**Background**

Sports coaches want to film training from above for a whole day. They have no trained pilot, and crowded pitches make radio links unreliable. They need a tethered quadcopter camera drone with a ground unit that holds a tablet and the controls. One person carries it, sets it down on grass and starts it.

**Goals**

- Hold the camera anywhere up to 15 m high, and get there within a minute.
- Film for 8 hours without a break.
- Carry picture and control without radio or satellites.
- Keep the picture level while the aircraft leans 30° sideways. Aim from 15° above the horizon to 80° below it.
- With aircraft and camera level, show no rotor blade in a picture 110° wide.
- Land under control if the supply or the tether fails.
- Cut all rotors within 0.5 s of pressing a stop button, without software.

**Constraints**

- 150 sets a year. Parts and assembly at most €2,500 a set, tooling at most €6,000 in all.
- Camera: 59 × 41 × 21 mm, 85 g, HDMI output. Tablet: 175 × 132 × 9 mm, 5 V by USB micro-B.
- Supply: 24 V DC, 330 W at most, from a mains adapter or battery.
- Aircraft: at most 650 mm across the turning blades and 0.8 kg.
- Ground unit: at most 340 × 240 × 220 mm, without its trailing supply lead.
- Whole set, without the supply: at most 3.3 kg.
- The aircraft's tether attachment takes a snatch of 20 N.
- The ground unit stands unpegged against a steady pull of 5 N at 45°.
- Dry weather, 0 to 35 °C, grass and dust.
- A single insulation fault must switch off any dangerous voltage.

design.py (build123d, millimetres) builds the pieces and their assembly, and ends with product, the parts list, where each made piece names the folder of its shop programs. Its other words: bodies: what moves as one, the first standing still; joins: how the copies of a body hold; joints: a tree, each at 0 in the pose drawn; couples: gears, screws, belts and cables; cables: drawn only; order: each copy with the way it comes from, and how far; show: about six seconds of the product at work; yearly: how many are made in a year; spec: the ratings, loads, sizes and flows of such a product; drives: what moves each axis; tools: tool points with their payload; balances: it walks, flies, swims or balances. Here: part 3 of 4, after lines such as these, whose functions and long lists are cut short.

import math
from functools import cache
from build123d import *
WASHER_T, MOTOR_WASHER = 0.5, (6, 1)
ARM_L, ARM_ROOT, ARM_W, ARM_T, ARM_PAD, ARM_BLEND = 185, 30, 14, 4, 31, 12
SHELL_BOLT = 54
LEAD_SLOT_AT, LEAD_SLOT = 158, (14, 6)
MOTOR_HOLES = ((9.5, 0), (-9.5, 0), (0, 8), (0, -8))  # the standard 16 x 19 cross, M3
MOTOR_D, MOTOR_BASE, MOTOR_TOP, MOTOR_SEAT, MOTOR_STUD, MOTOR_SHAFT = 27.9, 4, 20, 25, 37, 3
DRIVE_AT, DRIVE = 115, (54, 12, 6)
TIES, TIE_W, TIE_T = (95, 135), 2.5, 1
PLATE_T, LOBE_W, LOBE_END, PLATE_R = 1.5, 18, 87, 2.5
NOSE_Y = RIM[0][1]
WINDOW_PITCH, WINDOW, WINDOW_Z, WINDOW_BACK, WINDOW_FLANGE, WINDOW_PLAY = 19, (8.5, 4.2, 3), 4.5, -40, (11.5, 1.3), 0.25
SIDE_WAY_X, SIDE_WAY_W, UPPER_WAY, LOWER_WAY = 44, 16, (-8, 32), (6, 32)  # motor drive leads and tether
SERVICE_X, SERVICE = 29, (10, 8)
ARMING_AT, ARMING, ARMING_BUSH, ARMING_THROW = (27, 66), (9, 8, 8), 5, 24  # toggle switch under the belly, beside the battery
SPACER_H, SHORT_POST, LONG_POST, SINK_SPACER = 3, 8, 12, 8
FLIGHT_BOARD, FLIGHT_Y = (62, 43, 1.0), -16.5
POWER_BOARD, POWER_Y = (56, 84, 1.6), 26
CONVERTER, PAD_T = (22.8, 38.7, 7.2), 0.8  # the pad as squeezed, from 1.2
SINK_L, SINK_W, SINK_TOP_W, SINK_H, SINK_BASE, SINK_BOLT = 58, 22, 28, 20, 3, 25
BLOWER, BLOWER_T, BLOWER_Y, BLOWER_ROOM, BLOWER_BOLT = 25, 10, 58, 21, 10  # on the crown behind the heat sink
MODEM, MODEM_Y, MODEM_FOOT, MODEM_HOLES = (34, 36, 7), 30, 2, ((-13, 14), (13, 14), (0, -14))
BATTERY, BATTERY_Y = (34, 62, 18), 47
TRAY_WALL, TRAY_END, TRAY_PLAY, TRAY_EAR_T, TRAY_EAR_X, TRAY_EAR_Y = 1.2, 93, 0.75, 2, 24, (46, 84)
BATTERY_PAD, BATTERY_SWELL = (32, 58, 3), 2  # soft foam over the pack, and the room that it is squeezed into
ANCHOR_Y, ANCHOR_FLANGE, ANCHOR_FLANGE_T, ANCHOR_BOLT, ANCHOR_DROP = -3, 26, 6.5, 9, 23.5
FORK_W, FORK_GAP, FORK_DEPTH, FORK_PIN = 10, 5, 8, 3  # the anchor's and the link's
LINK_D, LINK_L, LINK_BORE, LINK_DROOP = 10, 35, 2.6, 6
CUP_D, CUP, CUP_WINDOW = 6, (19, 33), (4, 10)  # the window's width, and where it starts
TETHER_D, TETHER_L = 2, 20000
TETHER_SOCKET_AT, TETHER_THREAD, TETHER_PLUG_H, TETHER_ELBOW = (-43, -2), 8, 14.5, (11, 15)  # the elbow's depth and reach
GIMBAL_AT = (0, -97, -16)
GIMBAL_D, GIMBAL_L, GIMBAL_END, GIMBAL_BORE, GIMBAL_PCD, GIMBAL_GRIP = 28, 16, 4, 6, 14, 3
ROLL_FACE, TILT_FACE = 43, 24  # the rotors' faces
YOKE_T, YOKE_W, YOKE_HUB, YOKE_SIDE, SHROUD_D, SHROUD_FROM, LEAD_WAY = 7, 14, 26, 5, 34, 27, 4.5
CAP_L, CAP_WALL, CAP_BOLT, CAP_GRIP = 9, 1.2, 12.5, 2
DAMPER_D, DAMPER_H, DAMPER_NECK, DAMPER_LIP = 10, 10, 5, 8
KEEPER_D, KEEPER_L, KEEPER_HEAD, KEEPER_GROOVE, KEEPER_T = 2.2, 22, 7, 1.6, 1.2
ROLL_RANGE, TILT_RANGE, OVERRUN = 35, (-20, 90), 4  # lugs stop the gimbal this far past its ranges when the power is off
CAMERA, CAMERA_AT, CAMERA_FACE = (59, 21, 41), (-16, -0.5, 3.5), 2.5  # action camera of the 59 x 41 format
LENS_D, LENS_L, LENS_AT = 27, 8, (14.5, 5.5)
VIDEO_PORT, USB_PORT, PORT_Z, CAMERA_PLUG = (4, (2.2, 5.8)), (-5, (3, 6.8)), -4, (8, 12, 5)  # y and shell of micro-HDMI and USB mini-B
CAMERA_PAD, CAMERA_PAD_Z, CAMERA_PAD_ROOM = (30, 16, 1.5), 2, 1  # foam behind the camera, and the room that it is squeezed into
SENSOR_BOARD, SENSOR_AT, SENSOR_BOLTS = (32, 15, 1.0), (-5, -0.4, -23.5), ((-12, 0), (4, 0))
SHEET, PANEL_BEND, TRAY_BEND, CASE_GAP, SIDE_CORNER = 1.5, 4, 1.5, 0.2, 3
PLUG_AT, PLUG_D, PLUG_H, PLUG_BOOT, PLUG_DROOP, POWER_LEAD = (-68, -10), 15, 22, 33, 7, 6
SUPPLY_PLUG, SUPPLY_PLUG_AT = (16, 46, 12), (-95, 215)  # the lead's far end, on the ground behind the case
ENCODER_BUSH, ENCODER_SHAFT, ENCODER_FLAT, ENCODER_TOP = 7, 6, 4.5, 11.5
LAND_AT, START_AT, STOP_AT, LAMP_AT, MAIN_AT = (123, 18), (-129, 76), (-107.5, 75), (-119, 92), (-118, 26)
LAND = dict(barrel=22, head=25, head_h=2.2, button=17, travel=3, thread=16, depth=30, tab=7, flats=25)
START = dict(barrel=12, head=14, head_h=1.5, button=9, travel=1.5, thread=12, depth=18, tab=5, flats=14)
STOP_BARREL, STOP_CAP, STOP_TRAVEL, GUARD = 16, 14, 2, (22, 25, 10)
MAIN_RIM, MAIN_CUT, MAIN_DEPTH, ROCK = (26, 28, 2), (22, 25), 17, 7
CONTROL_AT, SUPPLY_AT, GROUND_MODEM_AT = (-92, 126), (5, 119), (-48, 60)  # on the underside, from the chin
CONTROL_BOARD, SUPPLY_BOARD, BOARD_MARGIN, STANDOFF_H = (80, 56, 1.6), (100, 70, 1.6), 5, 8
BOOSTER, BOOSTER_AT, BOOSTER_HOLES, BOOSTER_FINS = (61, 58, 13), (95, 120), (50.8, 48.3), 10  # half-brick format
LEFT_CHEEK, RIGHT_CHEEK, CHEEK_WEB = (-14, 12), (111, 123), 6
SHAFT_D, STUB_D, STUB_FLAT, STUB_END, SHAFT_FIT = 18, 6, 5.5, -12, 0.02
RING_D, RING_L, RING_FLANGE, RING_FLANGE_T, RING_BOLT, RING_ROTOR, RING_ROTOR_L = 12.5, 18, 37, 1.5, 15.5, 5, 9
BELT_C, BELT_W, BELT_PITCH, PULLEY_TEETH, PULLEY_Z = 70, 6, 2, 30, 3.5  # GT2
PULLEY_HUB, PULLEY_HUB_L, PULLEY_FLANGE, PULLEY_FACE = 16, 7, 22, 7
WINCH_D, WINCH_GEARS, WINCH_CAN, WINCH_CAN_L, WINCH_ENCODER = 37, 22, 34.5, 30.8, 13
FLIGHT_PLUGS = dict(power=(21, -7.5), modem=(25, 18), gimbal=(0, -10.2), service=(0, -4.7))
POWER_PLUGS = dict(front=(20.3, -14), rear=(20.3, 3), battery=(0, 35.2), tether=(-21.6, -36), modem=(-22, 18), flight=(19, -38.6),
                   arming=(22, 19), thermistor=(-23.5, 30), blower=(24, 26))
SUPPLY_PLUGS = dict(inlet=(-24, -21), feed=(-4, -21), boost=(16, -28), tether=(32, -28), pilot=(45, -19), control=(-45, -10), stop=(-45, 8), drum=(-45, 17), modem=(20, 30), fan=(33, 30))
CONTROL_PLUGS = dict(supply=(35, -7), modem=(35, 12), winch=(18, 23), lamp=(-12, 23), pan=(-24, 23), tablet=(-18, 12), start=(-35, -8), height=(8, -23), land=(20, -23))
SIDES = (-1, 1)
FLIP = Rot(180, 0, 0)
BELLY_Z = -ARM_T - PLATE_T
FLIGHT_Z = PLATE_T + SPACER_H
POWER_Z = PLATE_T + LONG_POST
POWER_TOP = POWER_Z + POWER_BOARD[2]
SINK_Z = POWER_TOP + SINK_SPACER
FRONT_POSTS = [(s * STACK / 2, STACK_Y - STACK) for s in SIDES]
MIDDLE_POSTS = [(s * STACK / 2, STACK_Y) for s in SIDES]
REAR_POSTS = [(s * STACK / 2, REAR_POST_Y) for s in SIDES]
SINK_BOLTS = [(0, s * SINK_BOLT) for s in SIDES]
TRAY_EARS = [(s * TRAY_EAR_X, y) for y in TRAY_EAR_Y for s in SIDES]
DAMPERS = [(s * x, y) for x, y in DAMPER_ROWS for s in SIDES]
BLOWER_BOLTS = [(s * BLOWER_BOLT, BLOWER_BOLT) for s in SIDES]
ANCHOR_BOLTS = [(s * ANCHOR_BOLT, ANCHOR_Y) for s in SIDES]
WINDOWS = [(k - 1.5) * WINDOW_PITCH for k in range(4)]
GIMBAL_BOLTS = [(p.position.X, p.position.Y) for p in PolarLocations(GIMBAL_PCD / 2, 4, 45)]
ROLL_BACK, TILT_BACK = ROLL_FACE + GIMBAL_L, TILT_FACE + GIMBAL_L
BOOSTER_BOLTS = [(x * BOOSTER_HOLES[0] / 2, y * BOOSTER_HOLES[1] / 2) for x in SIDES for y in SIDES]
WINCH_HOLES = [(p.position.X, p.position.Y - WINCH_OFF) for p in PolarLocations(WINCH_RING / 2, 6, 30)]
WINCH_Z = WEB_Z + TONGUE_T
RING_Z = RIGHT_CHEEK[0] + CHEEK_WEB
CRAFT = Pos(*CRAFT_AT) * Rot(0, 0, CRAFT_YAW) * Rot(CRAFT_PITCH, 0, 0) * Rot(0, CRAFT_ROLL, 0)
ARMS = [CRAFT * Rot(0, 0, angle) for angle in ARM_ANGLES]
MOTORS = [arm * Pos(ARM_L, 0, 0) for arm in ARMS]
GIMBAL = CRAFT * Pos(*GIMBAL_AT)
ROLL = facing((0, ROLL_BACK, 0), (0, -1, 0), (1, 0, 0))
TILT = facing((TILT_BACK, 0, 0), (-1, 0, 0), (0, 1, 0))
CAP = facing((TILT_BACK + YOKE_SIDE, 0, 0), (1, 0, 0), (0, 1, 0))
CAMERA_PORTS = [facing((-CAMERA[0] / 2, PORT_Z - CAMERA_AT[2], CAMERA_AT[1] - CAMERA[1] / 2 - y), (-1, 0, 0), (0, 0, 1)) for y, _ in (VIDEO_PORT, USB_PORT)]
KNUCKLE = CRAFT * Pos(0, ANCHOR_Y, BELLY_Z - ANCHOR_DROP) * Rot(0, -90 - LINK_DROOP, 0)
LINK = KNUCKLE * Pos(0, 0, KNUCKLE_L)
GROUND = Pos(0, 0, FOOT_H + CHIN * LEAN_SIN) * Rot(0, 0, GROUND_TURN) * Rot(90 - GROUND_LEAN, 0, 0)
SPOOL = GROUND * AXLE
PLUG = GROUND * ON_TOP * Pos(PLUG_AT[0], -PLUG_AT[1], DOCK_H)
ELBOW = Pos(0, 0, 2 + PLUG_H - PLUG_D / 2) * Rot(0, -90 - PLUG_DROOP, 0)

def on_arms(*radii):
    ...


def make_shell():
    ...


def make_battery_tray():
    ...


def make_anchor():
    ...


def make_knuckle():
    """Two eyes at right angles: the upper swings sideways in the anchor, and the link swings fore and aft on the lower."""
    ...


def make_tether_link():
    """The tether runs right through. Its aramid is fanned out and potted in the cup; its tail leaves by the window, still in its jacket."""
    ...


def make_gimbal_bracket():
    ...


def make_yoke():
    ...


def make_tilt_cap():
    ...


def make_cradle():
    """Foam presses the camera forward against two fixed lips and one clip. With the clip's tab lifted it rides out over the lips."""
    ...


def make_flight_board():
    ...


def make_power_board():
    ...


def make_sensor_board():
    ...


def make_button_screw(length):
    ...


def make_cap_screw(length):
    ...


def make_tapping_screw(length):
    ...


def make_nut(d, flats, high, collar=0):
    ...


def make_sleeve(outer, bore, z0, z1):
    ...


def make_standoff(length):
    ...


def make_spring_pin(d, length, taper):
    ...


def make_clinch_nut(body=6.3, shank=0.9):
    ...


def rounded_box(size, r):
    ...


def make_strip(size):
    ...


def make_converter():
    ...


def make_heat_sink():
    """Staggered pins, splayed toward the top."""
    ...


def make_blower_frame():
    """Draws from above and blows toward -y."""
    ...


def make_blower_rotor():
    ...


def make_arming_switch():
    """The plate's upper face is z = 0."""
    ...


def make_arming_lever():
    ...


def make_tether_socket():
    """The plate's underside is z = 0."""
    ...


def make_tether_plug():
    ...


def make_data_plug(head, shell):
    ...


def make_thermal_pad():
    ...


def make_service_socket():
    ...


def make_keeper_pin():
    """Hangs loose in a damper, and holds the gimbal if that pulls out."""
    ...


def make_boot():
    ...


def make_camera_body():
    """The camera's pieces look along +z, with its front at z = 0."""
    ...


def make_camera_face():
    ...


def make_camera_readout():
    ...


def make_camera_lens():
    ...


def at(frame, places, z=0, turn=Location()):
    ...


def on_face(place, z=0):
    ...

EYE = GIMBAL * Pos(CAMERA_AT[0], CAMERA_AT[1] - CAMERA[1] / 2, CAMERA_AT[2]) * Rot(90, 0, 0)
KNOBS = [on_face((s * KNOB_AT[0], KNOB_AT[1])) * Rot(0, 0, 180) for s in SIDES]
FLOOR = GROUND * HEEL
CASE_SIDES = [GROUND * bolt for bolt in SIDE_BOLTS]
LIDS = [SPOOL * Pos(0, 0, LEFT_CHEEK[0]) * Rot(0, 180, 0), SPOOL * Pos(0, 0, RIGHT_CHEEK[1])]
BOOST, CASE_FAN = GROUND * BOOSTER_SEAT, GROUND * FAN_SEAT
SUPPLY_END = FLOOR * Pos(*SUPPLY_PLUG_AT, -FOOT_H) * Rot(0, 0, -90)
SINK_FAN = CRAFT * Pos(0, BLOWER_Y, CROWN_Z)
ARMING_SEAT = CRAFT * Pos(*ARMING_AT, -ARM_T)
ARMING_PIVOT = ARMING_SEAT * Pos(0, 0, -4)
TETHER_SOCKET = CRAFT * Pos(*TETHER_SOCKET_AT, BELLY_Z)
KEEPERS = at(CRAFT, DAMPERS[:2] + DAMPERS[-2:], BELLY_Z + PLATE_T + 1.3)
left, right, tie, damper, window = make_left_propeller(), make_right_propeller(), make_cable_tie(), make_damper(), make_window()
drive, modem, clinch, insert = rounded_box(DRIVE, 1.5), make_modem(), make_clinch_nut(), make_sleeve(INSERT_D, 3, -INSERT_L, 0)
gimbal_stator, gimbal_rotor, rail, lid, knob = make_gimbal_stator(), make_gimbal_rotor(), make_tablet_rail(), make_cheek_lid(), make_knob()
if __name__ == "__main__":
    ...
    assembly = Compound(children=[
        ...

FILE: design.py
        *[p * Pos(DRIVE_AT, 0, -ARM_T - DRIVE[2]) * drive for p in ARMS],  # Motor drive
        *[p * Pos(r, 0, 0) * tie for p in ARMS for r in TIES],  # Cable tie
        CRAFT * Pos(SERVICE_X, NOSE_Y, 0) * make_service_socket(),  # Service socket-1
        *[p * make_sleeve(6, 3.2, 0, SPACER_H) for p in at(CRAFT, FRONT_POSTS + MIDDLE_POSTS, PLATE_T)],  # Board spacer
        CRAFT * Pos(0, FLIGHT_Y, FLIGHT_Z) * make_flight_board(),  # Flight board-1
        *[p * make_sleeve(7, 3.2, 0, WASHER_T) for p in at(CRAFT, MIDDLE_POSTS, -WASHER_T)],  # Stack washer
        *[p * make_button_screw(10) for p in at(CRAFT, FRONT_POSTS, 0, FLIP) + at(CRAFT, MIDDLE_POSTS, -WASHER_T, FLIP)],  # Stack screw
        *[p * make_nut(3, 5.5, 2.4, 1.6) for p in at(CRAFT, FRONT_POSTS, FLIGHT_Z + FLIGHT_BOARD[2])],  # Stack nut
        *[p * make_standoff(SHORT_POST) for p in at(CRAFT, MIDDLE_POSTS, POWER_Z - SHORT_POST)],  # Short standoff
        *[p * make_standoff(LONG_POST) for p in at(CRAFT, REAR_POSTS, PLATE_T)],  # Long standoff
        *[p * make_button_screw(5) for p in at(CRAFT, REAR_POSTS, 0, FLIP) + at(CRAFT, MIDDLE_POSTS + REAR_POSTS, POWER_TOP)],  # Standoff screw
        CRAFT * Pos(0, POWER_Y, POWER_Z) * make_power_board(),  # Power board-1
        CRAFT * Pos(0, POWER_Y, POWER_TOP) * make_converter(),  # Step-down converter-1
        CRAFT * Pos(0, POWER_Y, POWER_TOP + CONVERTER[2]) * make_thermal_pad(),  # Thermal pad-1
        CRAFT * Pos(0, POWER_Y, SINK_Z) * make_heat_sink(),  # Heat sink-1
        *[p * make_sleeve(6, 3.2, 0, SINK_SPACER) for p in at(CRAFT * Pos(0, POWER_Y, 0), SINK_BOLTS, POWER_TOP)],  # Sink spacer
        *[p * make_button_screw(14) for p in at(CRAFT * Pos(0, POWER_Y, 0), SINK_BOLTS, POWER_Z, FLIP)],  # Sink screw
        CRAFT * make_shell(),  # Shell-1
        SINK_FAN * make_blower_frame(),  # Blower frame-1
        SINK_FAN * make_blower_rotor(),  # Blower rotor-1
        *[p * make_tapping_screw(16) for p in at(SINK_FAN, BLOWER_BOLTS, BLOWER_T)],  # Blower screw
        *[CRAFT * Pos(x, WINDOW_BACK, WINDOW_Z) * window for x in WINDOWS],  # Window
        *[p * insert for p in at(CRAFT, on_arms(SHELL_BOLT), PLATE_T, FLIP)],  # Shell insert
        *[p * make_button_screw(12) for p in at(CRAFT, on_arms(SHELL_BOLT), BELLY_Z, FLIP)],  # Shell screw
        CRAFT * Pos(0, BATTERY_Y, BELLY_Z - BATTERY[2] - BATTERY_SWELL) * rounded_box(BATTERY, 2),  # Backup battery-1
        CRAFT * Pos(0, BATTERY_Y, BELLY_Z - BATTERY_PAD[2]) * make_strip(BATTERY_PAD),  # Battery pad-1
        ARMING_SEAT * make_arming_switch(),  # Arming switch-1
        ARMING_PIVOT * Rot(ARMING_THROW / 2, 0, 0) * make_arming_lever(),  # Arming lever-1
        ARMING_SEAT * Pos(0, 0, -PLATE_T) * FLIP * make_nut(ARMING_BUSH, 7, 1.5),  # Arming switch nut-1
        TETHER_SOCKET * make_tether_socket(),  # Tether socket-1
        TETHER_SOCKET * Pos(0, 0, PLATE_T) * make_nut(TETHER_THREAD, 10, 2),  # Tether socket nut-1
        TETHER_SOCKET * make_tether_plug(),  # Tether plug-1
        CRAFT * Pos(0, 0, BELLY_Z) * make_battery_tray(),  # Battery tray-1
        *[p * make_clinch_nut(5.6, 1.4) for p in at(CRAFT, TRAY_EARS, -ARM_T)],  # Tray nut
        *[p * make_button_screw(6) for p in at(CRAFT, TRAY_EARS, BELLY_Z - TRAY_EAR_T, FLIP)],  # Tray screw
        CRAFT * Pos(0, ANCHOR_Y, BELLY_Z) * make_anchor(),  # Anchor-1
        *[p * make_button_screw(6) for p in at(CRAFT, ANCHOR_BOLTS, -ARM_T)],  # Anchor screw
        *[p * insert for p in at(CRAFT, ANCHOR_BOLTS, BELLY_Z)],  # Anchor insert
        KNUCKLE * Rot(90, 0, 0) * Pos(0, 0, FORK_W / 2) * make_button_screw(16),  # Anchor bolt-1
        KNUCKLE * Rot(-90, 0, 0) * Pos(0, 0, FORK_W / 2) * make_nut(3, 5.5, 2.4, 1.6),  # Anchor nut-1
        KNUCKLE * make_knuckle(),  # Knuckle-1
        LINK * Rot(0, 90, 0) * Pos(0, 0, FORK_W / 2) * make_spring_pin(FORK_PIN, FORK_W, 0.6),  # Link pin-1
        LINK * make_tether_link(),  # Tether link-1
        LINK * make_sleeve(CUP_D - 0.04, TETHER_D, *CUP),  # Potting-1
        LINK * Pos(0, 0, LINK_L) * make_boot(),  # Tether boot-1
        *[p * damper for p in at(CRAFT, DAMPERS, BELLY_Z - DAMPER_H / 2)],  # Damper
        *[p * make_keeper_pin() for p in KEEPERS],  # Keeper pin
        *[p * Pos(0, 0, 1.5 - KEEPER_L) * make_sleeve(KEEPER_HEAD, KEEPER_GROOVE, 0, KEEPER_T) for p in KEEPERS],  # Keeper washer
        GIMBAL * make_gimbal_bracket(),  # Gimbal bracket-1
        *[GIMBAL * p * gimbal_stator for p in (ROLL, TILT)],  # Gimbal stator
        *[GIMBAL * p * gimbal_rotor for p in (ROLL, TILT)],  # Gimbal rotor
        *[p * make_cap_screw(6) for motor in (ROLL, TILT) for p in at(GIMBAL * motor, GIMBAL_BOLTS, -GIMBAL_GRIP, FLIP)],  # Stator screw
        *[p * make_cap_screw(6) for motor in (ROLL, TILT) for p in at(GIMBAL * motor, GIMBAL_BOLTS, GIMBAL_L + GIMBAL_GRIP)],  # Rotor screw
        GIMBAL * make_yoke(),  # Yoke-1
        GIMBAL * CAP * make_tilt_cap(),  # Tilt cap-1
        *[p * make_tapping_screw(6.5) for p in at(GIMBAL * CAP, [(0, s * CAP_BOLT) for s in SIDES], CAP_GRIP)],  # Cap screw
        GIMBAL * make_cradle(),  # Cradle-1
        GIMBAL * Pos(*SENSOR_AT) * make_sensor_board(),  # Sensor board-1
        *[p * make_tapping_screw(6.5) for p in at(GIMBAL * Pos(*SENSOR_AT), SENSOR_BOLTS, SENSOR_BOARD[2])],  # Sensor screw
        EYE * make_camera_body(),  # Camera-1
        EYE * make_camera_face(),  # Camera face-1
        EYE * make_camera_readout(),  # Camera readout-1
        EYE * Pos(*LENS_AT, 0) * make_camera_lens(),  # Camera lens-1
        GIMBAL * Pos(CAMERA_AT[0], CAMERA_AT[1] + CAMERA[1] / 2 + CAMERA_PAD_ROOM, CAMERA_PAD_Z) * Rot(90, 0, 0) * make_strip(CAMERA_PAD),  # Camera pad-1
        EYE * CAMERA_PORTS[0] * make_data_plug(CAMERA_PLUG, VIDEO_PORT[1]),  # Video plug-1
        EYE * CAMERA_PORTS[1] * make_data_plug(CAMERA_PLUG, USB_PORT[1]),  # Camera power plug-1
    ])


# ================================================================ product
def spot(frame, x=0, y=0, z=0):
    return [round(v, 4) for v in (frame * Pos(x, y, z)).position]


def way(frame, x=0, y=0, z=0):
    return [round(v, 6) for v in ((frame * Pos(x, y, z)).position - frame.position).normalized()]


def copies(name, last, first=1):
    return [f"{name}-{k}" for k in range(first, last + 1)]


def made(folder, material, finish):
    return {"folder": folder, "material": material, "finish": finish}


def unit(name, finish, grams, *threads, **more):
    return {"bought": name, "finish": finish, "grams": grams, **({"threads": list(threads)} if threads else {}), **more}


def stock(name, finish="black steel"):
    return {"bought": name, "finish": finish}


def thread(male, d, pitch, z, x=0, y=0):
    return {"male": male, "d": d, "pitch": pitch, "from": [x, y, z[0]], "to": [x, y, z[1]]}


def tapped(d, pitch, z, places=((0, 0),)):
    return [thread(False, d, pitch, z, x, y) for x, y in places]


def cross_tap(z, r0, r1):
    return {"male": False, "d": 3, "pitch": 0.5, "from": [0, r1, z], "to": [0, r0, z]}


def joint(name, kind, on, frame, axis, limits=None, **more):
    return {"name": name, "type": kind, "on": on, "moves": name, "at": spot(frame), "axis": way(frame, *axis), **({"range": limits} if limits else {}), **more}


def put(names, frame=None, toward=(0, 0, 1), travel=60):
    return {"put": [names] if isinstance(names, str) else names, **({"from": way(frame, *toward), "travel": travel} if frame else {})}


def bent(names, frame, *moves):
    """A way in of several straight moves, from the place outward."""
    return {**put(names), "path": [[math.hypot(*move) * v for v in way(frame, *move)] for move in moves]}


def group(name, *steps):
    return {"group": name, "steps": list(steps)}


X, Y, Z, NX, NY, NZ = (1, 0, 0), (0, 1, 0), (0, 0, 1), (-1, 0, 0), (0, -1, 0), (0, 0, -1)
WORLD = Location()
BLUE, SKY, BLACK, LAMINATE = "#2a2fb8 plastic", "#1f86c8 plastic", "#17151a plastic", "phenolic laminate"
ROTOR_MOTOR = "brushless outrunner motor 2205, 1200 KV, 12 V 8 A, shaft 5 with knurled seat"
GIMBAL_MOTOR = "brushless gimbal motor 2206, hollow shaft, 12 V 0.5 A, 0.03 N m"
ACTION_CAMERA = "action camera 59 x 41 x 21, full HD, HDMI out"
WINCH_MOTOR = "gear motor 37 mm, 12 V, 200 rpm, 0.18 N m, encoder"
SLIP_RING = "slip ring capsule 12.5 mm with flange, 12 x 2 A 240 V, three rings a pole"
FAN_UNIT = "axial fan 40 x 40 x 10, 12 V, 11 m3/h"
BLOWER_UNIT = "radial blower 25 x 25 x 10, 10 to 14 V 0.8 W, 2.5 m3/h"
TABLET_UNIT = "tablet computer 7 inch, 5 V 1 A"
ENCODER = "panel rotary encoder 12 mm, 20 detents, solder lugs"
LAND_SWITCH = "panel push button 22 mm, momentary, flush, 5 A"
START_SWITCH = "panel push button 12 mm, momentary, flush, 2 A"
STOP_SWITCH = "guarded square push button 16 mm, latching, one opening and one closing contact, 3 A 250 V"
MAIN_SWITCH = "rocker switch 26 x 28, 24 V 20 A"
POWER_SOCKET = "circular power socket M12 L-coded, panel thread M12 x 1, 63 V 16 A"
TETHER_CONNECTOR = "circular connector M8, 3 poles, shrouded, 150 V 4 A"
ARMING_SWITCH = "sub-miniature toggle switch, two poles, on-on, bush M5, 28 V 1 A"
PROPELLER = "two-blade propeller 8 x 4.5 inch, bore 5, soft nylon, balanced"
PULLEY = "timing pulley GT2, 30 teeth, 6 mm belt, bore 6"
ROTOR_NAMES = ("right front rotor", "right rear rotor", "left rear rotor", "left front rotor")
PROPELLERS = ("Left propeller-1", "Right propeller-1", "Left propeller-2", "Right propeller-2")

pieces = {
    "Case back": made("case_back", "aluminium 5052-H32", "#1d1a22 paint"),
    "Case top": made("case_top", "aluminium 5052-H32", "#1d1a22 paint"),
    "Front panel": made("front_panel", "aluminium 5052-H32", "#cfd3cf paint"),
    "Tablet rail": made("tablet_rail", "PA12", "#2b4a9c plastic"),
    "Plug block": made("plug_block", "PA12", "#3f5fb5 plastic"),
    "Knob": made("knob", "PA12", BLUE),
    "Left cheek": made("left_cheek", "PA12", SKY),
    "Right cheek": made("right_cheek", "PA12", SKY),
    "Cheek lid": made("cheek_lid", "PA12", SKY),
    "Drum": made("drum", "PA12", "#1c5f9c plastic"),
    "Spool shaft": made("spool_shaft", "aluminium 6061-T6", "aluminium"),
    "Control board": made("control_board", "FR4", "green"),
    "Supply board": made("supply_board", "FR4", "green"),
    "Lower plate": made("lower_plate", LAMINATE, BLACK),
    "Upper plate": made("upper_plate", LAMINATE, BLACK),
    "Arm": made("arm", LAMINATE, BLACK),
    "Flight board": made("flight_board", "FR4", "green"),
    "Power board": made("power_board", "FR4", "green"),
    "Sensor board": made("sensor_board", "FR4", "green"),
    "Shell": made("shell", "PA12", BLUE),
    "Window": made("window", "acrylic", "#e4e2f2 plastic"),
    "Battery tray": made("battery_tray", "PA12", BLACK),
    "Anchor": made("anchor", "PA12", BLACK),
    "Knuckle": made("knuckle", "PA12", BLACK),
    "Tether link": made("tether_link", "PA12", BLACK),
    "Gimbal bracket": made("gimbal_bracket", "PA12", BLACK),
    "Yoke": made("yoke", "PA12", BLACK),
    "Tilt cap": made("tilt_cap", "PA12", BLACK),
    "Cradle": made("cradle", "PA12", BLUE),
    "Standoff screw": stock("ISO7380 M3x5"),
    **{name: stock("ISO7380 M3x6") for name in ("Case screw", "Board screw", "Converter screw", "Rail screw", "Top screw", "Tray screw", "Anchor screw")},
    "Motor screw": stock("ISO7380 M3x8"),  # like all the aircraft's screws in tapped metal, it goes in with thread locker

    "Motor washer": unit("aluminium washer M3, 6 x 1", "black anodised", 0.06),  # the motor takes 3 mm of screw at most
    "Winch screw": stock("ISO7380 M3x8"),  # the gearbox takes 3 mm at most; with thread locker, as are the pulleys' set screws
    "Stack screw": stock("ISO7380 M3x10"),
    "Stack washer": stock("ISO7089 M3", "zinc steel"),
    **{name: stock("ISO7380 M3x12", "stainless steel") for name in ("Arm bolt", "Shell screw")},
    "Sink screw": stock("ISO7380 M3x14"),
    **{name: stock("ISO7380 M3x16") for name in ("Fan screw", "Anchor bolt")},
    "Modem screw": stock("ISO4762 M2x4"),
    **{name: stock("ISO4762 M2x6") for name in ("Stator screw", "Rotor screw")},
    **{name: stock("TAPPING 2.2x6.5", "zinc steel") for name in ("Lid screw", "Slip ring screw", "Cap screw", "Sensor screw")},
    "Blower screw": stock("TAPPING 2.2x16", "zinc steel"),
    "Knob screw": stock("ISO4026 M3x8"),
    "Pulley screw": stock("ISO4026 M3x5"),
    **{name: stock("ISO10511 M3") for name in ("Arm nut", "Fan nut", "Stack nut", "Anchor nut")},
    "Propeller nut": unit("lock nut M5 with nylon insert, aluminium", "black anodised", 0.6, *tapped(5, 0.8, (0, 4.7)), material="aluminium 7075"),
    "Case nut": stock("CLINCH M3", "zinc steel"),
    "Tray nut": unit("broaching nut M3 for laminates, knurled shank, hole 4.2", "zinc steel", 0.3, *tapped(3, 0.5, (1.5, -1.4))),
    "Clinch standoff": stock("STANDOFF M3x8", "zinc steel"),
    **{name: stock("INSERT M3x4", "brass") for name in ("Rail insert", "Knob insert", "Top insert", "Shell insert", "Anchor insert")},
    **{name: stock("BEARING 6802", "steel") for name in ("Bearing outer ring", "Bearing inner ring")},
    "Drum pin": unit("slotted spring pin ISO 8752 3 x 24, heavy duty, 6.32 kN", "black steel", 0.8),
    "Link pin": unit("slotted spring pin ISO 8752 3 x 10, heavy duty, 6.32 kN", "black steel", 0.33),
    "Board spacer": unit("aluminium round spacer M3 x 3, plain, outside 6", "aluminium", 0.16),
    "Sink spacer": unit("aluminium round spacer M3 x 8, plain, outside 6", "aluminium", 0.44),
    "Short standoff": unit("hexagon standoff M3 x 8, female-female, 5.5 across flats, aluminium", "aluminium", 0.45, *tapped(3, 0.5, (0, SHORT_POST))),
    "Long standoff": unit("hexagon standoff M3 x 12, female-female, 5.5 across flats, aluminium", "aluminium", 0.65, *tapped(3, 0.5, (0, LONG_POST))),
    "Cable tie": unit("cable tie 2.5 x 100, nylon, 80 N", BLACK, 0.2, material="pa66", flexible=True),
    "Foot": unit("self-adhesive rubber foot 12 x 3.5, 2 kg", "black rubber", 0.4, material="rubber"),
    "Grommet": unit("rubber grommet, bore 8, for an 11 mm hole in 1.5 sheet", "black rubber", 0.4, material="rubber"),
    "Foam strip": unit("self-adhesive closed-cell foam tape 10 x 1.5, cut to length", "black rubber", 0.2, material="foam"),
    "Battery pad": unit("self-adhesive open-cell foam 3 mm, cut to size", "black rubber", 0.3, material="foam"),
    "Camera pad": unit("self-adhesive urethane foam 1.5 mm, 15 kPa at a third squeezed, cut to size", "black rubber", 0.2, material="foam"),
    "Potting": unit("two-part epoxy potting resin", BLACK, 0.4, material="epoxy"),
    "Keeper pin": unit("anti-drop pin for gimbal dampers, 2.2 x 22, barbed, nylon", BLACK, 0.13, material="pa66"),
    "Keeper washer": unit("push-on retaining washer for a 2.2 mm barbed pin, nylon", BLACK, 0.05, material="pa66", flexible=True),
    "Damper": unit("gimbal damper ball 10 mm, silicone", "grey rubber", 0.7, material="silicone"),
    "Tether boot": unit("strain relief boot for 2 mm cable", "#2a1620 rubber", 2.3, material="rubber"),
    "Lead sleeve": unit("silicone sleeve 4 x 3, cut to length", "black rubber", 0.1, material="silicone"),
    "Wound tether": unit("tether cable 2 mm x 20 m, 2 x 24 AWG and a 32 AWG pilot, aramid core, 300 V, 105 C", "#d9d8cc plastic", 110),
    "Drum thermal switch": unit("bimetal thermal switch, opens at 80 C, 250 V 5 A, insulated", "white plastic", 1),
    "Tether socket": unit(TETHER_CONNECTOR + ", panel half", BLACK, 1.6, thread(True, TETHER_THREAD, 0.5, (0, 7)), thread(True, TETHER_THREAD, 1, (-6.5, -1.5))),
    "Tether socket nut": unit(TETHER_CONNECTOR + ", panel half", BLACK, 0.2, *tapped(TETHER_THREAD, 0.5, (0, 2))),
    "Tether plug": unit(TETHER_CONNECTOR + ", angled cable half with a locking ring", BLACK, 2, *tapped(TETHER_THREAD, 1, (-1.5, -7))),
    "Left propeller": unit(PROPELLER + ", anticlockwise", "#26222c plastic", 4.9, material="pa66"),
    "Right propeller": unit(PROPELLER + ", clockwise", "#26222c plastic", 4.9, material="pa66"),
    "Motor base": unit(ROTOR_MOTOR, "black anodised", 4, *tapped(3, 0.5, (0, MOTOR_BASE), MOTOR_HOLES), material="aluminium 7075"),
    "Motor windings": unit(ROTOR_MOTOR, "copper", 10.5, material="copper on silicon steel"),
    "Motor bell": unit(ROTOR_MOTOR, "#241620 paint", 9, material="aluminium and steel"),
    "Motor shaft": unit(ROTOR_MOTOR, "black anodised", 2, thread(True, 5, 0.8, (MOTOR_SEAT, MOTOR_STUD)), material="aluminium and steel"),
    "Motor drive": unit("brushless speed controller 12 A, 7 to 17 V, in a sleeve", "#77707f plastic", 7),
    "Step-down converter": unit("isolated DC-DC converter module DCM3623, through-hole, 43 to 154 V in, 13.2 V 240 W out, with thermal shutdown", BLACK, 24),
    "Heat sink": unit("splayed pin-fin heat sink, forged aluminium, 22 x 58 x 20, 3 K/W at 2 m/s", "aluminium", 17, *tapped(3, 0.5, (0, SINK_BASE), SINK_BOLTS), material="aluminium 1050"),
    "Blower frame": unit(BLOWER_UNIT, BLACK, 3.5),
    "Blower rotor": unit(BLOWER_UNIT, BLACK, 2),
    "Arming switch": unit(ARMING_SWITCH, "#a02028 plastic", 1.6, thread(True, ARMING_BUSH, 0.5, (0, -5.5))),
    "Arming lever": unit(ARMING_SWITCH, "nickel", 0.3),
    "Arming switch nut": unit(ARMING_SWITCH, "nickel", 0.2, *tapped(ARMING_BUSH, 0.5, (0, 1.5))),
    "Thermal pad": unit("soft thermal gap pad 1.2 mm, 5 W/m K", "grey rubber", 1.5, material="silicone"),
    "Video modem": unit("HD video and data modem for a two-wire power line, HDMI in, 9 to 15 V 3 W", "zinc steel", 12, *tapped(2, 0.4, (0, MODEM_FOOT + 1.5), MODEM_HOLES)),
    "Service socket": unit("USB mini-B socket with lead", "stainless steel", 1),
    "Backup battery": unit("lithium polymer pack 11.1 V 850 mAh 30 C, with balancing and protection board and thermistor", "#3a3d48 plastic", 70),
    "Gimbal stator": unit(GIMBAL_MOTOR, "black anodised", 12, *tapped(2, 0.4, (0, GIMBAL_END), GIMBAL_BOLTS), material="aluminium and steel"),
    "Gimbal rotor": unit(GIMBAL_MOTOR, "black anodised", 10, *tapped(2, 0.4, (GIMBAL_L, GIMBAL_L - GIMBAL_END), GIMBAL_BOLTS), material="aluminium and steel"),
    "Camera": unit(ACTION_CAMERA, "#2b2b30 plastic", 70),
    "Camera face": unit(ACTION_CAMERA, "#cfd0c8 plastic", 6),
    "Camera readout": unit(ACTION_CAMERA, "#45404f plastic", 1),
    "Camera lens": unit(ACTION_CAMERA, "#1a0f1c plastic", 8),
    "Video plug": unit("angled micro-HDMI plug on a 20-way micro-coaxial lead", BLACK, 1),
    "Camera power plug": unit("angled USB mini-B plug with two leads", BLACK, 1),
    "Step-up converter": unit("isolated DC-DC converter half brick with heat sink, 24 V in, 140 V 300 W out, with thermal shutdown", "aluminium", 150, *tapped(3, 0.5, (0, 7), BOOSTER_BOLTS)),
    "Fan frame": unit(FAN_UNIT, BLACK, 10),
    "Fan rotor": unit(FAN_UNIT, "dark grey plastic", 7),
    "Power socket": unit(POWER_SOCKET, "nickel", 14, thread(True, 12, 1, (0, -7)), thread(True, 12, 1, (2, 8))),
    "Power socket nut": unit(POWER_SOCKET, "nickel", 1.5, *tapped(12, 1, (0, 2.5))),
    "Power plug": unit("angled plug M12 L-coded, 63 V 16 A, moulded on its lead", "#1d1420 rubber", 16, *tapped(12, 1, (2, 9))),
    "Supply plug": unit("XT60 plug with a 15 A blade fuse in its body, moulded on its lead", BLACK, 12),
    "Tablet": unit(TABLET_UNIT, "#231a2c plastic", 290),
    "Tablet screen": unit(TABLET_UNIT, "#4a4674 plastic", 40),
    "Tablet plug": unit("angled USB micro-B plug, moulded on its lead", BLACK, 2),
    "Encoder": unit(ENCODER, "zinc steel", 4.5, thread(True, ENCODER_BUSH, 0.75, (-SHEET, 5 - SHEET))),
    "Encoder shaft": unit(ENCODER, "aluminium", 1),
    "Encoder nut": unit("panel nut M7 x 0.75", "nickel", 0.8, *tapped(ENCODER_BUSH, 0.75, (0, 2))),
    "Land switch": unit(LAND_SWITCH, "#5e1228 paint", 29, thread(True, LAND["barrel"], 1, (0, -LAND["thread"]))),
    "Land button": unit(LAND_SWITCH, "#8c1a36 paint", 4.8),
    "Land switch nut": unit(LAND_SWITCH, "nickel", 5, *tapped(LAND["barrel"], 1, (-2, -5))),
    "Start switch": unit(START_SWITCH, "stainless steel", 5, thread(True, START["barrel"], 0.75, (0, -START["thread"]))),
    "Start button": unit(START_SWITCH, "stainless steel", 0.8),
    "Start switch nut": unit(START_SWITCH, "nickel", 1.1, *tapped(START["barrel"], 0.75, (-2, -5))),
    "Stop switch": unit(STOP_SWITCH, "#3d2f4d plastic", 9, thread(True, STOP_BARREL, 1, (0, -12))),
    "Stop button": unit(STOP_SWITCH, "#d0456e plastic", 1),
    "Stop switch nut": unit(STOP_SWITCH, BLACK, 0.6, *tapped(STOP_BARREL, 1, (0, 3))),
    "Main switch": unit(MAIN_SWITCH, BLACK, 9, material="pa66"),
    "Main rocker": unit(MAIN_SWITCH, "#2c2138 plastic", 2, material="pa66"),
    "Status lamp": stock("LED 3", "#241c2c plastic"),
    "Slip ring stator": unit(SLIP_RING, BLACK, 6),
    "Slip ring rotor": unit(SLIP_RING, "brass", 2),
    "Winch motor": unit(WINCH_MOTOR, "zinc steel", 165, *tapped(3, 0.5, (0, -3), WINCH_HOLES), material="steel"),
    "Winch shaft": unit(WINCH_MOTOR, "steel", 7, material="steel"),
    "Pulley": unit(PULLEY, "aluminium", 9, cross_tap(PULLEY_HUB_L / 2, STUB_D / 2, PULLEY_HUB / 2), material="aluminium 6061"),
    "Belt": unit("timing belt round-tooth 2 mm, 6 wide, endless, 200 long, 100 teeth", "black rubber", 1.5, material="rubber", flexible=True),
}

CAMERA_PARTS = ["Camera-1", "Camera face-1", "Camera readout-1", "Camera lens-1"]
CAMERA_PLUGS = ["Video plug-1", "Camera power plug-1"]
bodies = {
    "ground unit": ["Case back-1"],
    "spool": ["Spool shaft-1", "Drum-1", "Drum pin-1", "Lead sleeve-1", "Drum thermal switch-1", "Wound tether-1", "Slip ring rotor-1", "Pulley-1", "Pulley screw-1", *copies("Bearing inner ring", 2)],
    "winch": ["Winch shaft-1", "Pulley-2", "Pulley screw-2"],
    "fan": ["Fan rotor-1"],
    "pan knob": ["Encoder shaft-1", "Knob-1", "Knob insert-1", "Knob screw-1"],
    "height knob": ["Encoder shaft-2", "Knob-2", "Knob insert-2", "Knob screw-2"],
    "land button": ["Land button-1"],
    "start button": ["Start button-1"],
    "stop button": ["Stop button-1"],
    "main rocker": ["Main rocker-1"],
    "aircraft": [copy for name, count in (
        ("Lower plate", 1), ("Upper plate", 1), ("Arm", 4), ("Arm bolt", 8), ("Arm nut", 8), ("Motor base", 4), ("Motor windings", 4), ("Motor washer", 16), ("Motor screw", 16),
        ("Motor drive", 4), ("Cable tie", 8), ("Service socket", 1), ("Board spacer", 4), ("Flight board", 1), ("Stack washer", 2), ("Stack screw", 4), ("Stack nut", 2),
        ("Short standoff", 2), ("Long standoff", 2), ("Standoff screw", 6), ("Power board", 1), ("Step-down converter", 1), ("Thermal pad", 1), ("Heat sink", 1),
        ("Sink spacer", 2), ("Sink screw", 2), ("Video modem", 1), ("Modem screw", 3), ("Shell", 1), ("Window", 4), ("Shell insert", 4), ("Shell screw", 4),
        ("Blower frame", 1), ("Blower screw", 2), ("Arming switch", 1), ("Arming switch nut", 1), ("Tether socket", 1), ("Tether socket nut", 1), ("Tether plug", 1),
        ("Backup battery", 1), ("Battery pad", 1), ("Battery tray", 1), ("Tray nut", 4), ("Tray screw", 4),
        ("Anchor", 1), ("Anchor insert", 2), ("Anchor screw", 2), ("Anchor bolt", 1), ("Anchor nut", 1), ("Damper", 6),
        ("Keeper pin", 4), ("Keeper washer", 4), ("Gimbal bracket", 1), ("Gimbal stator", 1), ("Stator screw", 4)) for copy in copies(name, count)],
    **{name: [f"Motor bell-{k}", f"Motor shaft-{k}", f"Propeller nut-{k}", PROPELLERS[k - 1]] for k, name in enumerate(ROTOR_NAMES, 1)},
    "blower": ["Blower rotor-1"],
    "arming lever": ["Arming lever-1"],
    "tether swing": ["Knuckle-1"],
    "tether lean": ["Tether link-1", "Link pin-1", "Potting-1", "Tether boot-1"],
    "camera roll": ["Gimbal rotor-1", "Yoke-1", "Gimbal stator-2", "Tilt cap-1", *copies("Rotor screw", 4), *copies("Stator screw", 8, 5), *copies("Cap screw", 2)],
    "camera tilt": ["Gimbal rotor-2", "Cradle-1", "Sensor board-1", *copies("Rotor screw", 8, 5), *copies("Sensor screw", 2), "Camera pad-1", *CAMERA_PARTS, *CAMERA_PLUGS],
}

joins = [
    *[[nut, "Case back-1", "press"] for nut in copies("Case nut", 4) + copies("Case nut", 9, 7) + copies("Clinch standoff", 8)],
    *[[nut, "Case top-1", "press"] for nut in copies("Case nut", 6, 5)],
    *[[grommet, "Case top-1", "snap"] for grommet in copies("Grommet", 2)],
    ["Tablet plug-1", "Tablet-1", "press"], *[[plug, "Camera-1", "press"] for plug in CAMERA_PLUGS],
    *[[foot, "Case back-1", "glue"] for foot in copies("Foot", 4)],
    *[[strip, "Front panel-1", "glue"] for strip in copies("Foam strip", 2)],
    ["Main switch-1", "Front panel-1", "snap"], ["Status lamp-1", "Front panel-1", "glue"],
    *[[f"Rail insert-{k + 1}", f"Tablet rail-{k // 2 + 1}", "press"] for k in range(4)],
    *[[f"Top insert-{k + 1}", ("Left cheek-1", "Right cheek-1", "Plug block-1")[k // 2], "press"] for k in range(6)],
    *[[f"Knob insert-{k}", f"Knob-{k}", "press"] for k in (1, 2)],
    ["Bearing outer ring-1", "Left cheek-1", "press"], ["Bearing outer ring-2", "Right cheek-1", "press"],  # each is shut in between its lip and the shaft's shoulder
    *[[ring, "Spool shaft-1", "glue"] for ring in copies("Bearing inner ring", 2)],  # retaining compound
    ["Drum pin-1", "Spool shaft-1", "press"], ["Drum pin-1", "Drum-1", "press"],
    ["Wound tether-1", "Drum-1", "linked"], ["Slip ring rotor-1", "Spool shaft-1", "glue"],  # silicone, which gives a little and can be pulled free
    *[[f"Cable tie-{k + 1}", f"{part}-{k // 2 + 1}", "tie"] for k in range(8) for part in ("Arm", "Motor drive")],
    ["Service socket-1", "Lower plate-1", "glue"], ["Step-down converter-1", "Power board-1", "solder"],
    ["Thermal pad-1", "Heat sink-1", "glue"],  # it is only tacky, and the sink's screws squeeze it
    *[[window, "Shell-1", "glue"] for window in copies("Window", 4)],
    *[[insert, "Shell-1", "press"] for insert in copies("Shell insert", 4)],
    *[[nut, "Lower plate-1", "press"] for nut in copies("Tray nut", 4)],
    *[[insert, "Anchor-1", "press"] for insert in copies("Anchor insert", 2)],
    ["Link pin-1", "Tether link-1", "press"], ["Potting-1", "Tether link-1", "glue"], ["Tether boot-1", "Tether link-1", "press"],
    ["Lead sleeve-1", "Spool shaft-1", "glue"], ["Drum thermal switch-1", "Drum-1", "glue"],
    ["Battery pad-1", "Lower plate-1", "glue"], ["Camera pad-1", "Cradle-1", "glue"],
    *[[damper, plate, "snap"] for damper in copies("Damper", 6) for plate in ("Lower plate-1", "Gimbal bracket-1")],
    *[join for k, damper in enumerate((1, 2, 5, 6), 1) for join in ([f"Keeper pin-{k}", f"Damper-{damper}", "rests"], [f"Keeper washer-{k}", f"Keeper pin-{k}", "snap"])],
    ["Camera-1", "Cradle-1", "snap"], ["Camera face-1", "Cradle-1", "snap"],
]

joints = [
    joint("spool", "hinge", "ground unit", SPOOL, Z),
    joint("winch", "hinge", "ground unit", SPOOL * Pos(0, -BELT_C, 0), Z),
    joint("fan", "hinge", "ground unit", CASE_FAN, Z),
    joint("pan knob", "hinge", "ground unit", KNOBS[0], Z),
    joint("height knob", "hinge", "ground unit", KNOBS[1], Z),
    joint("land button", "slide", "ground unit", on_face(LAND_AT), NZ, [0, LAND["travel"]]),
    joint("start button", "slide", "ground unit", on_face(START_AT), NZ, [0, START["travel"]]),
    joint("stop button", "slide", "ground unit", on_face(STOP_AT), NZ, [0, STOP_TRAVEL]),
    joint("main rocker", "hinge", "ground unit", on_face(MAIN_AT), X, [-ROCK, ROCK]),
    joint("aircraft", "turn-slide", "ground unit", Pos(*spot(KNUCKLE)), Z, {"slide": [0, TETHER_L], "turn": [-180, 180]}, loose=True, after={"aircraft.slide": 200}),
    *[joint(name, "hinge", "aircraft", place, Z) for name, place in zip(ROTOR_NAMES, MOTORS)],
    joint("blower", "hinge", "aircraft", SINK_FAN, Z),
    joint("arming lever", "hinge", "aircraft", ARMING_PIVOT, NX, [0, ARMING_THROW]),
    joint("tether swing", "hinge", "aircraft", KNUCKLE, NY, slack=True),
    joint("tether lean", "hinge", "tether swing", LINK, X, slack=True),
    joint("camera roll", "hinge", "aircraft", GIMBAL, Y, [-ROLL_RANGE, ROLL_RANGE]),
    joint("camera tilt", "hinge", "camera roll", GIMBAL, X, list(TILT_RANGE)),
]

# Hover: 7 N of aircraft, 1 N of tether and 2 N of pull. The front rotors lie nearer the centre of mass and carry two thirds:
# 3.3 N each, at 7,100 rpm, 0.045 N m and 6 A. At the drives' limit of 10 A a rotor gives 5.7 N at 9,200 rpm; level, all four give 17 N.
# The open motors lose about 10 W each hovering, which the propellers' wash carries off.
# The converter loses 12 W; the blower holds its heat sink 36 K over the air.
# Winch: 0.4 m/s of line. Its bridge allows 0.64 A, or 0.2 N m: 8.3 N on the full drum, which is less than the aircraft's spare thrust and
# than what tips the ground unit. The controller measures that current, and lowers the limit as the drum empties to keep the pull under 5 N.
# It counts the length from the stall of the boot against the drum, checks it against the aircraft's barometer, and stops 1 m short of both ends.
drives = [
    *[{"joint": name, "by": [f"Motor base-{k}", f"Motor bell-{k}"], "rated": 0.06, "peak": 0.077, "speed": 55000, "brake": False} for k, name in enumerate(ROTOR_NAMES, 1)],
    *[{"joint": name, "by": [f"Gimbal stator-{k}", f"Gimbal rotor-{k}"], "rated": 0.03, "peak": 0.05, "speed": 120, "brake": False} for k, name in enumerate(("camera roll", "camera tilt"), 1)],
    {"joint": "winch", "by": ["Winch motor-1", "Winch shaft-1"], "rated": 0.18, "peak": 0.2, "speed": 1200, "brake": False},
]

ground_order = [
    put("Case back-1"),
    *[put(f"Case nut-{k + 1}", side, NZ, 20) for k, side in enumerate(CASE_SIDES[:4])], put(copies("Case nut", 9, 7), PLUG, NZ, 20),
    put(copies("Clinch standoff", 8), FLOOR, NZ, 20), put(copies("Foot", 4), FLOOR, NZ, 20),
    bent(["Fan frame-1", "Fan rotor-1"], FLOOR, (0, -20, 0), (0, 0, 80)), put(copies("Fan screw", 4), FLOOR, Y, 30), put(copies("Fan nut", 4), FLOOR, NY, 20),
    put("Step-up converter-1", FLOOR, Z, 80), put(copies("Converter screw", 4), FLOOR, NZ, 20),
    put(["Control board-1", "Supply board-1", "Video modem-2"], FLOOR, (0, -0.3, 1), 80), put(copies("Board screw", 8), FLOOR, Z, 20),
    put(copies("Modem screw", 6, 4), FLOOR, NZ, 20),
    group("left cheek", put("Left cheek-1"), put(copies("Top insert", 2), SPOOL, NY, 70), put(["Bearing outer ring-1", "Bearing inner ring-1"], SPOOL, Z, 20)),
    group("right cheek", put("Right cheek-1"), put(copies("Top insert", 4, 3), SPOOL, NY, 20), put(["Bearing outer ring-2", "Bearing inner ring-2"], SPOOL, NZ, 20)),
    group("spool", put("Spool shaft-1"), put("Drum-1", SPOOL, Z, 120), put(["Drum pin-1", "Lead sleeve-1", "Drum thermal switch-1"], SPOOL, Y, 50),
          put("@left cheek", SPOOL, NZ, 40), put("@right cheek", SPOOL, Z, 20),
          put(["Slip ring stator-1", "Slip ring rotor-1"], SPOOL, Z, 50), put(copies("Slip ring screw", 2), SPOOL, Z, 20),
          put("Pulley-1", SPOOL, NZ, 30), put("Pulley screw-1", SPOOL, Y, 12),
          {"put": ["Wound tether-1"], "in_place": "wound"}),
    group("plug block", put("Plug block-1"), put(copies("Top insert", 6, 5), PLUG, NZ, 20), put("Power socket-1", PLUG, Z, 20), put("Power socket nut-1", PLUG, NZ, 20)),
    group("top", put("Case top-1"), *[put(f"Case nut-{k}", CASE_SIDES[k - 1], NZ, 20) for k in (5, 6)], put(copies("Grommet", 2), PLUG, Z, 20),
          put("@spool", SPOOL, Y, 80), put(copies("Top screw", 4), PLUG, NZ, 70),
          bent(["Winch motor-1", "Winch shaft-1"], SPOOL, (0, 0, 30), (0, -60, 0)), put(copies("Winch screw", 4), SPOOL, NZ, 170),
          put("Pulley-2", SPOOL, NZ, 170), put("Pulley screw-2", SPOOL, NY, 40),
          {"put": ["Belt-1"], "in_place": "threaded"},
          *[step for k, lid in enumerate(LIDS) for step in (put(f"Cheek lid-{k + 1}", lid, Z, 3), put(copies("Lid screw", 3 * k + 3, 3 * k + 1), lid, Z, 12))],
          put("@plug block", PLUG, Z, 30), put(copies("Top screw", 6, 5), PLUG, NZ, 70)),
    put("@top", PLUG, Z, 100), put(copies("Case screw", 9, 7), PLUG, Z, 20),
    *[group(f"rail {k + 1}", put(f"Tablet rail-{k + 1}"), put(copies("Rail insert", 2 * k + 2, 2 * k + 1), GROUND, NZ, 20)) for k in range(2)],
    *[group(f"knob {k}", put(f"Knob-{k}"), put(f"Knob insert-{k}", KNOBS[0], Y, 12)) for k in (1, 2)],
    group("front", put("Front panel-1"),
          *[step for name, frame in (("Land", GROUND), ("Start", GROUND), ("Stop", GROUND)) for step in (
              put([f"{name} switch-1", f"{name} button-1"], frame, Z, 50), put(f"{name} switch nut-1", frame, NZ, 130))],
          put(["Main switch-1", "Main rocker-1"], GROUND, Z, 40), put("Status lamp-1", GROUND, NZ, 130),
          *[put([f"Encoder-{k}", f"Encoder shaft-{k}"], GROUND, NZ, 140) for k in (1, 2)], put(copies("Encoder nut", 2), GROUND, Z, 30),
          put("@knob 1", GROUND, Z, 30), put("@knob 2", GROUND, Z, 30), put(copies("Knob screw", 2), KNOBS[0], Y, 12),
          put(copies("Foam strip", 2), GROUND, Z, 30), put(["Tablet-1", "Tablet screen-1"], GROUND, Z, 30), put("@rail 1", GROUND, Z, 30), put("@rail 2", GROUND, Z, 30), put(copies("Rail screw", 4), GROUND, NZ, 130)),
    put("@front", GROUND, Z, 200),
    put(["Case screw-1", "Case screw-2", "Case screw-5"], GROUND, NX, 20), put(["Case screw-3", "Case screw-4", "Case screw-6"], GROUND, X, 20),
    put(["Tablet plug-1", "Power plug-1"], PLUG, Z, 40), put("Supply plug-1", FLOOR, Z, 30),
]

aircraft_order = [
    *[group(f"arm {k + 1}", put(f"Arm-{k + 1}"),
            put([f"Motor {part}-{k + 1}" for part in ("base", "windings", "bell", "shaft")], CRAFT, Z, 30),
            *[put(copies(name, 4 * k + 4, 4 * k + 1), CRAFT, NZ, 20) for name in ("Motor washer", "Motor screw")],
            put(f"Motor drive-{k + 1}", CRAFT, NZ, 20), {"put": copies("Cable tie", 2 * k + 2, 2 * k + 1), "in_place": "tied"}) for k in range(4)],
    group("converter", put("Power board-1"), put("Step-down converter-1", CRAFT, Z, 20), put("Thermal pad-1", CRAFT, Z, 20), put(copies("Sink spacer", 2), CRAFT, Z, 20),
          put("Heat sink-1", CRAFT, Z, 20), put(copies("Sink screw", 2), CRAFT, NZ, 30)),
    group("upper deck", put("Upper plate-1"), put("Video modem-1", CRAFT, Z, 20), put(copies("Modem screw", 3), CRAFT, NZ, 20),
          put(copies("Stack washer", 2), CRAFT, NZ, 20), put(copies("Stack screw", 4), CRAFT, NZ, 20), put(copies("Board spacer", 4), CRAFT, Z, 20), put("Flight board-1", CRAFT, Z, 20),
          put(copies("Stack nut", 2) + copies("Short standoff", 2) + copies("Long standoff", 2), CRAFT, Z, 20), put(copies("Standoff screw", 2), CRAFT, NZ, 20)),
    group("cradle", put("Cradle-1"), bent("Sensor board-1", GIMBAL, (0, 0, 14), (0, -30, 0)), put(copies("Sensor screw", 2), GIMBAL, Z, 60), put("Camera pad-1", GIMBAL, NY, 30)),
    group("gimbal", put("Gimbal bracket-1"), put(["Gimbal stator-1", "Gimbal rotor-1"], GIMBAL, NY, 20), put(copies("Stator screw", 4), GIMBAL, Y, 70),
          put("Yoke-1", GIMBAL, NY, 20), put(copies("Rotor screw", 4), GIMBAL, NY, 80),
          put(["Gimbal stator-2", "Gimbal rotor-2"], GIMBAL, NX, 80), put(copies("Stator screw", 8, 5), GIMBAL, X, 20),
          put("@cradle", GIMBAL, NX, 70), put(copies("Rotor screw", 8, 5), GIMBAL, NX, 90),
          put("Tilt cap-1", GIMBAL, X, 20), put(copies("Cap screw", 2), GIMBAL, X, 20)),
    group("shell", put("Shell-1"), put(copies("Shell insert", 4), CRAFT, NZ, 20), bent(copies("Window", 4), CRAFT, (0, 6, 0), (0, 0, -20)),
          put(["Blower frame-1", "Blower rotor-1"], CRAFT, Z, 20), put(copies("Blower screw", 2), CRAFT, Z, 30)),
    group("anchor", put("Anchor-1"), put(copies("Anchor insert", 2), CRAFT, Z, 20)),
    group("tether end", put("Tether link-1"), {"put": ["Potting-1"], "in_place": "poured"}, put("Tether boot-1", LINK, Z, 20), put("Knuckle-1", LINK, NZ, 20), put("Link pin-1", LINK, X, 20)),
    group("aircraft", put("Lower plate-1"), put(copies("Tray nut", 4) + ["Service socket-1"], CRAFT, Z, 20),
          put(["Arming switch-1", "Arming lever-1"], CRAFT, Z, 30), put(["Arming switch nut-1", "Tether socket-1"], CRAFT, NZ, 20), put("Tether socket nut-1", CRAFT, Z, 20),
          put(copies("Damper", 6), CRAFT, NZ, 20), put(copies("Keeper pin", 4), CRAFT, Z, 30),
          put("@anchor", CRAFT, NZ, 20), put(copies("Anchor screw", 2), CRAFT, Z, 20),
          *[put(f"@arm {k + 1}", CRAFT, Z, 30) for k in range(4)], put("@upper deck", CRAFT, Z, 50),
          put(copies("Arm bolt", 8), CRAFT, Z, 50), put(copies("Arm nut", 8), CRAFT, NZ, 40),
          put("@converter", CRAFT, Z, 40), put(copies("Standoff screw", 6, 3), CRAFT, Z, 40),
          put("@gimbal", CRAFT, NZ, 60), put(copies("Keeper washer", 4), CRAFT, NZ, 20),
          put("Battery pad-1", CRAFT, NZ, 30), put("Backup battery-1", CRAFT, NZ, 50), put("Battery tray-1", CRAFT, NZ, 50), put(copies("Tray screw", 4), CRAFT, NZ, 50),
          put("@shell", CRAFT, Z, 60), put(copies("Shell screw", 4), CRAFT, NZ, 60),
          put("@tether end", CRAFT, NZ, 30), put("Anchor bolt-1", CRAFT, NY, 20), put("Anchor nut-1", CRAFT, Y, 6), put("Tether plug-1", CRAFT, NZ, 8),
          put(CAMERA_PARTS, GIMBAL, NY, 40), put(CAMERA_PLUGS, GIMBAL, NX, 20),
          put(list(PROPELLERS), CRAFT, Z, 40), put(copies("Propeller nut", 4), CRAFT, Z, 30)),
    put("@aircraft", WORLD, Z, 300),
]


def wires(d, colours, *legs):
    """Wires side by side along one way. A leg is (body, frame, stop, ...), a stop (x, y, z, heading, step to the next wire).
    Without a heading the way runs on between its neighbours; without a step the wires touch."""
    stops = [(body, frame * Pos(*stop[:3]), stop[3:]) for body, frame, *leg in legs for stop in leg]
    route, step = [], Vector(1, 1, 1)
    for k, (body, place, given) in enumerate(stops):
        here = place.position
        if given:
            heading = Vector(way(place, *given[0]))
        else:
            heading = ((here - stops[k - 1][1].position).normalized() + (stops[k + 1][1].position - here).normalized()).normalized()
        step = Vector(spot(place, *given[1])) - here if given[1:] else (step - heading * step.dot(heading)).normalized() * d
        route.append((body, here, heading, step))
    return [{"d": d, "finish": f"{colour} plastic",
             "through": [[body, spot(WORLD, *(here + step * (k - (len(colours) - 1) / 2))), way(WORLD, *heading)] for body, here, heading, step in route]}
            for k, colour in enumerate(colours)]


def in_case(d, colours, *legs):
    """A leg is (frame, stop, ...)."""
    return wires(d, colours, *[("ground unit", *leg) for leg in legs])


def in_craft(d, colours, *stops):
    return wires(d, colours, ("aircraft", CRAFT, *stops))


def on_supply(plug, heading, step=(2, 0, 0), high=6, aside=0):
    return SUPPLY_AT[0] + SUPPLY_PLUGS[plug][0] + aside, SUPPLY_AT[1] + SUPPLY_PLUGS[plug][1], STANDOFF_H + SUPPLY_BOARD[2] + high, heading, step


def on_control(plug, heading, step=(2, 0, 0)):
    return CONTROL_AT[0] + CONTROL_PLUGS[plug][0], CONTROL_AT[1] + CONTROL_PLUGS[plug][1], STANDOFF_H + CONTROL_BOARD[2] + 6, heading, step


def on_power(plug, z, heading, step, dy=0):
    return POWER_PLUGS[plug][0], POWER_Y + POWER_PLUGS[plug][1] + dy, z, heading, step


def on_booster(y):
    return BOOST, (BOOSTER[0] / 2 + 7, y, 6.5, NX, (0, -10, 0))


def on_switch(place, barrel, depth, tab, **_):
    return GROUND, (*place, -depth - tab, Z, (barrel / 2, 0, 0))


def on_stop(y):
    return GROUND, (STOP_AT[0], STOP_AT[1] + y, -28, Z, (8, 0, 0))


def on_ground_modem(side):
    return GROUND_MODEM_AT[0] + side * 14, GROUND_MODEM_AT[1] - 2, SHEET + MODEM[2] - 1, NZ, (0, 1.2, 0)


def to_slip_ring(x):
    """Up through the case's top and the right cheek to the slip ring's stator."""
    lid, across = RIGHT_CHEEK[1] - 1.4, (1.1, 0, 0)
    return SPOOL, (x, -62, lid - 2, Y, across), (x, -40, lid - 2, Y, across), (x, -18, lid, Y, across), (x, -3.3, lid, Y, across), (x, 0, RING_Z + RING_FLANGE_T, NZ, across)


def phase_wires(arm):
    end, across = DRIVE_AT + DRIVE[0] / 2, (0, 1.6, 0)
    return wires(1.4, 3 * BLACK_WIRE, ("aircraft", arm, (end, 0, -7, X, across), (end + 8, 0, -6.5, X, across), (LEAD_SLOT_AT, 0, -2, (1, 0, 1.2), across),
                                       (ARM_L - MOTOR_D / 2 - 4, 0, 2.5, X, across), (ARM_L - MOTOR_D / 2, 0, 2.5, X, across)))


def drive_wires(k):
    """From the power board's plug, down through both plates and along the arm."""
    s, front, t = (1, 1, -1, -1)[k], k in (0, 3), (-1) ** k
    y, z, out = POWER_Y + POWER_PLUGS["front" if front else "rear"][1], POWER_TOP + 2.6, (s, 0, 0)
    x, low = s * SIDE_WAY_X, y - (0 if front else 3)
    return wires(1.5, ("black", "dark grey", "#5a1018"),
                 ("aircraft", CRAFT, (s * POWER_PLUGS["front"][0], y, z, out, (0, 3.5 * s, 0)), (s * POWER_BOARD[0] / 2, y, z, out, (0, 3.5 * s, 0)), (s * 34, y, z, out, (0, 2.5 * s, 0)), (x, low, 8, NZ), (x, low, -5, NZ)),
                 ("aircraft", ARMS[k], (48, t * 24, -14) if front else (59, t * 14, -13), (78, t * 8, -9.5), (DRIVE_AT - DRIVE[0] / 2, t * 2, -7, X)))


def from_gimbal_plug(x, *stops):
    plug = FLIGHT_Y + FLIGHT_PLUGS["gimbal"][1] - GIMBAL_AT[1]
    return "aircraft", GIMBAL, (x, plug, FLIGHT_Z - 2.9 - GIMBAL_AT[2], NZ, X), (0.7 * x, plug, 8, NZ), *stops


def through_roll(dz):
    """Through the hollow roll motor, along the yoke and into the tilt cap."""
    channel, outside = ROLL_FACE - YOKE_T / 2 - 1.5, TILT_BACK + YOKE_SIDE + 3.5
    return ("aircraft", GIMBAL, (0, ROLL_BACK + GIMBAL_GRIP, dz, NY)), (
        "camera roll", GIMBAL, (0, ROLL_FACE, dz, NY), (5, channel, dz, X), (outside - 5, channel, dz, X), (outside, channel - 5, dz, NY), (outside, 5, dz, NY))


def to_camera(dz, y):
    """Through the tilt motor, under the camera and up to a plug in its left side."""
    x = CAMERA_AT[0] - CAMERA[0] / 2 - CAMERA_PLUG[2] / 2
    return through_tilt(dz, (11, y / 4, -18.4, NX), (-18, y, -18.6, NX), (-30, y, -22, NX), (x + 6, y, -22, NX), (x, y, -16, Z), (x, y, PORT_Z - CAMERA_PLUG[1] / 2, Z))


def through_tilt(dz, *stops):
    down = TILT_FACE - 7 + dz
    return ("camera roll", GIMBAL, (TILT_BACK + 3, 0, dz, NX)), ("camera tilt", GIMBAL, (TILT_FACE - 2, 0, dz / 2, NX), (down, 0, -5, NZ), (down, 0, -14, NZ), *stops)


# Rails
#   24 V 14 A    from the user's mains adapter or battery, by the supply lead and the 15 A fuse in its plug: power socket, main switch, supply board
#   24 V 2 A     behind a fuse of its own: control board, 12 V regulator, and the relay's coil, in series with the stop button and the drum's thermal switch
#   24 V relay   step-up converter, and behind a 1 A fuse the winch's regulator
#   140 V 2.1 A  step-up converter, 2.5 A fuse, current sensor and data choke on the supply board, slip ring, tether, power board. It floats against
#                the case, and the controller drops the relay if either pole leaks to it. Hovering takes 1.1 A, and the tether's 3.4 ohms lose 4 W, which warms it
#                by 30 K if it is all wound up. At 80 C under the first layer the thermal switch drops the relay, and the aircraft lands on its battery
#   13.2 V 18 A  step-down converter: motor drives; flight board behind 2 A, modem and blower behind 1 A; 140 W hovering
#   battery      11.1 V, for peaks and three minutes of flight: 20 A fuse, a transistor switch, diodes to the 13.2 V rail. A charger on that rail gives it
#                250 mA up to 12.6 V while its thermistor allows; the flight board measures it, and does not start under 12 V
#   pilot 8 V    the tether's third core. The battery's switch is on only while the arming switch, the flight board and a timer that the pilot charges all hold it
#   12 V 2 A     on the supply board for fan and modem, on the control board for the winch
#   5 V 2 A      on the control board for the tablet, on the flight board for the camera; 3.3 V from it for controllers and sensors
# Stop: one contact drops the relay, which cuts the tether and the winch; the other shorts the pilot, which cuts the battery within 0.3 s. No program has a part in it.
#   If the tether breaks, the timer leaves the aircraft a minute to land, and then cuts the battery. The arming switch under its belly turns off converter and battery.
# Drives and inputs
#   rotor motors, limited to 10 A: a 12 A motor drive under each arm, three phase wires; its feed and signal come from a 15 A plug on the power board
#   roll and tilt motors, 0.5 A: two 2.5 A bridges on the flight board; the sensor board in the cradle gives their feedback; all by the gimbal plug
#   winch motor and its encoder: a bridge with a shunt on the control board, limited to 0.64 A, one six-way lead; no axis has a brake
#   pan and height encoders, start and land buttons, status lamp: one lead each to the control board
#   stop button, drum's thermal switch and fan: to the supply board; blower, arming switch and battery's thermistor: to the power board
#   camera: two wires from the gimbal plug feed it. Its HDMI goes to the modem by a bundle of twenty micro-coaxial wires, whose flat plug is threaded
#   lengthwise through both motors; from there by tether, modem, control board and USB lead to the tablet
# The leads of the front panel and of the top have slack to lift them 70 mm and reach their plugs.
BLACK_WIRE, PAIR, HIGH_PAIR, THREE, FOUR = ("black",), ("red", "black"), ("orange", "black"), ("green", "black", "white"), ("red", "black", "yellow", "blue")
CORES, WHITE_PAIR = (*HIGH_PAIR, "yellow"), ("white", "white")
ALONG_Y, WINCH_END, MAIN_TAGS = (0, 2, 0), WINCH_Z + WINCH_GEARS + WINCH_CAN_L + 9.5, -MAIN_DEPTH - 9
cables = [
    *in_case(POWER_LEAD, ["#17121a"], (PLUG * ELBOW, (0, 0, PLUG_BOOT, Z)), (GROUND, (-125, 158, -11), (-145.5, 142.5, -13), (-151.5, 119, -26)),
             (FLOOR, (-150, 84, 74), (-150, 150, 18), (-148, 188, 0.5), (-136, 211, 0.5)), (SUPPLY_END, (0, -SUPPLY_PLUG[1] / 2, SUPPLY_PLUG[2] / 2, Y))),
    *in_case(2.6, ["red"], (PLUG, (-1.8, 0, -10, NZ), (-1.8, 0, -22, NZ)), (FLOOR, (-84, 62, 78), (-112, 84, 44), (-128, 58, 16)), (GROUND, (MAIN_AT[0] - 5.5, MAIN_AT[1], MAIN_TAGS, Z))),
    *in_case(2.6, ["red"], (GROUND, (MAIN_AT[0] + 5.5, MAIN_AT[1], MAIN_TAGS, NZ)), (FLOOR, (-100, 34, 16), (-60, 26, 22), (-20, 34, 30), (-16, 78, 40), on_supply("inlet", NZ, high=10, aside=2.5))),
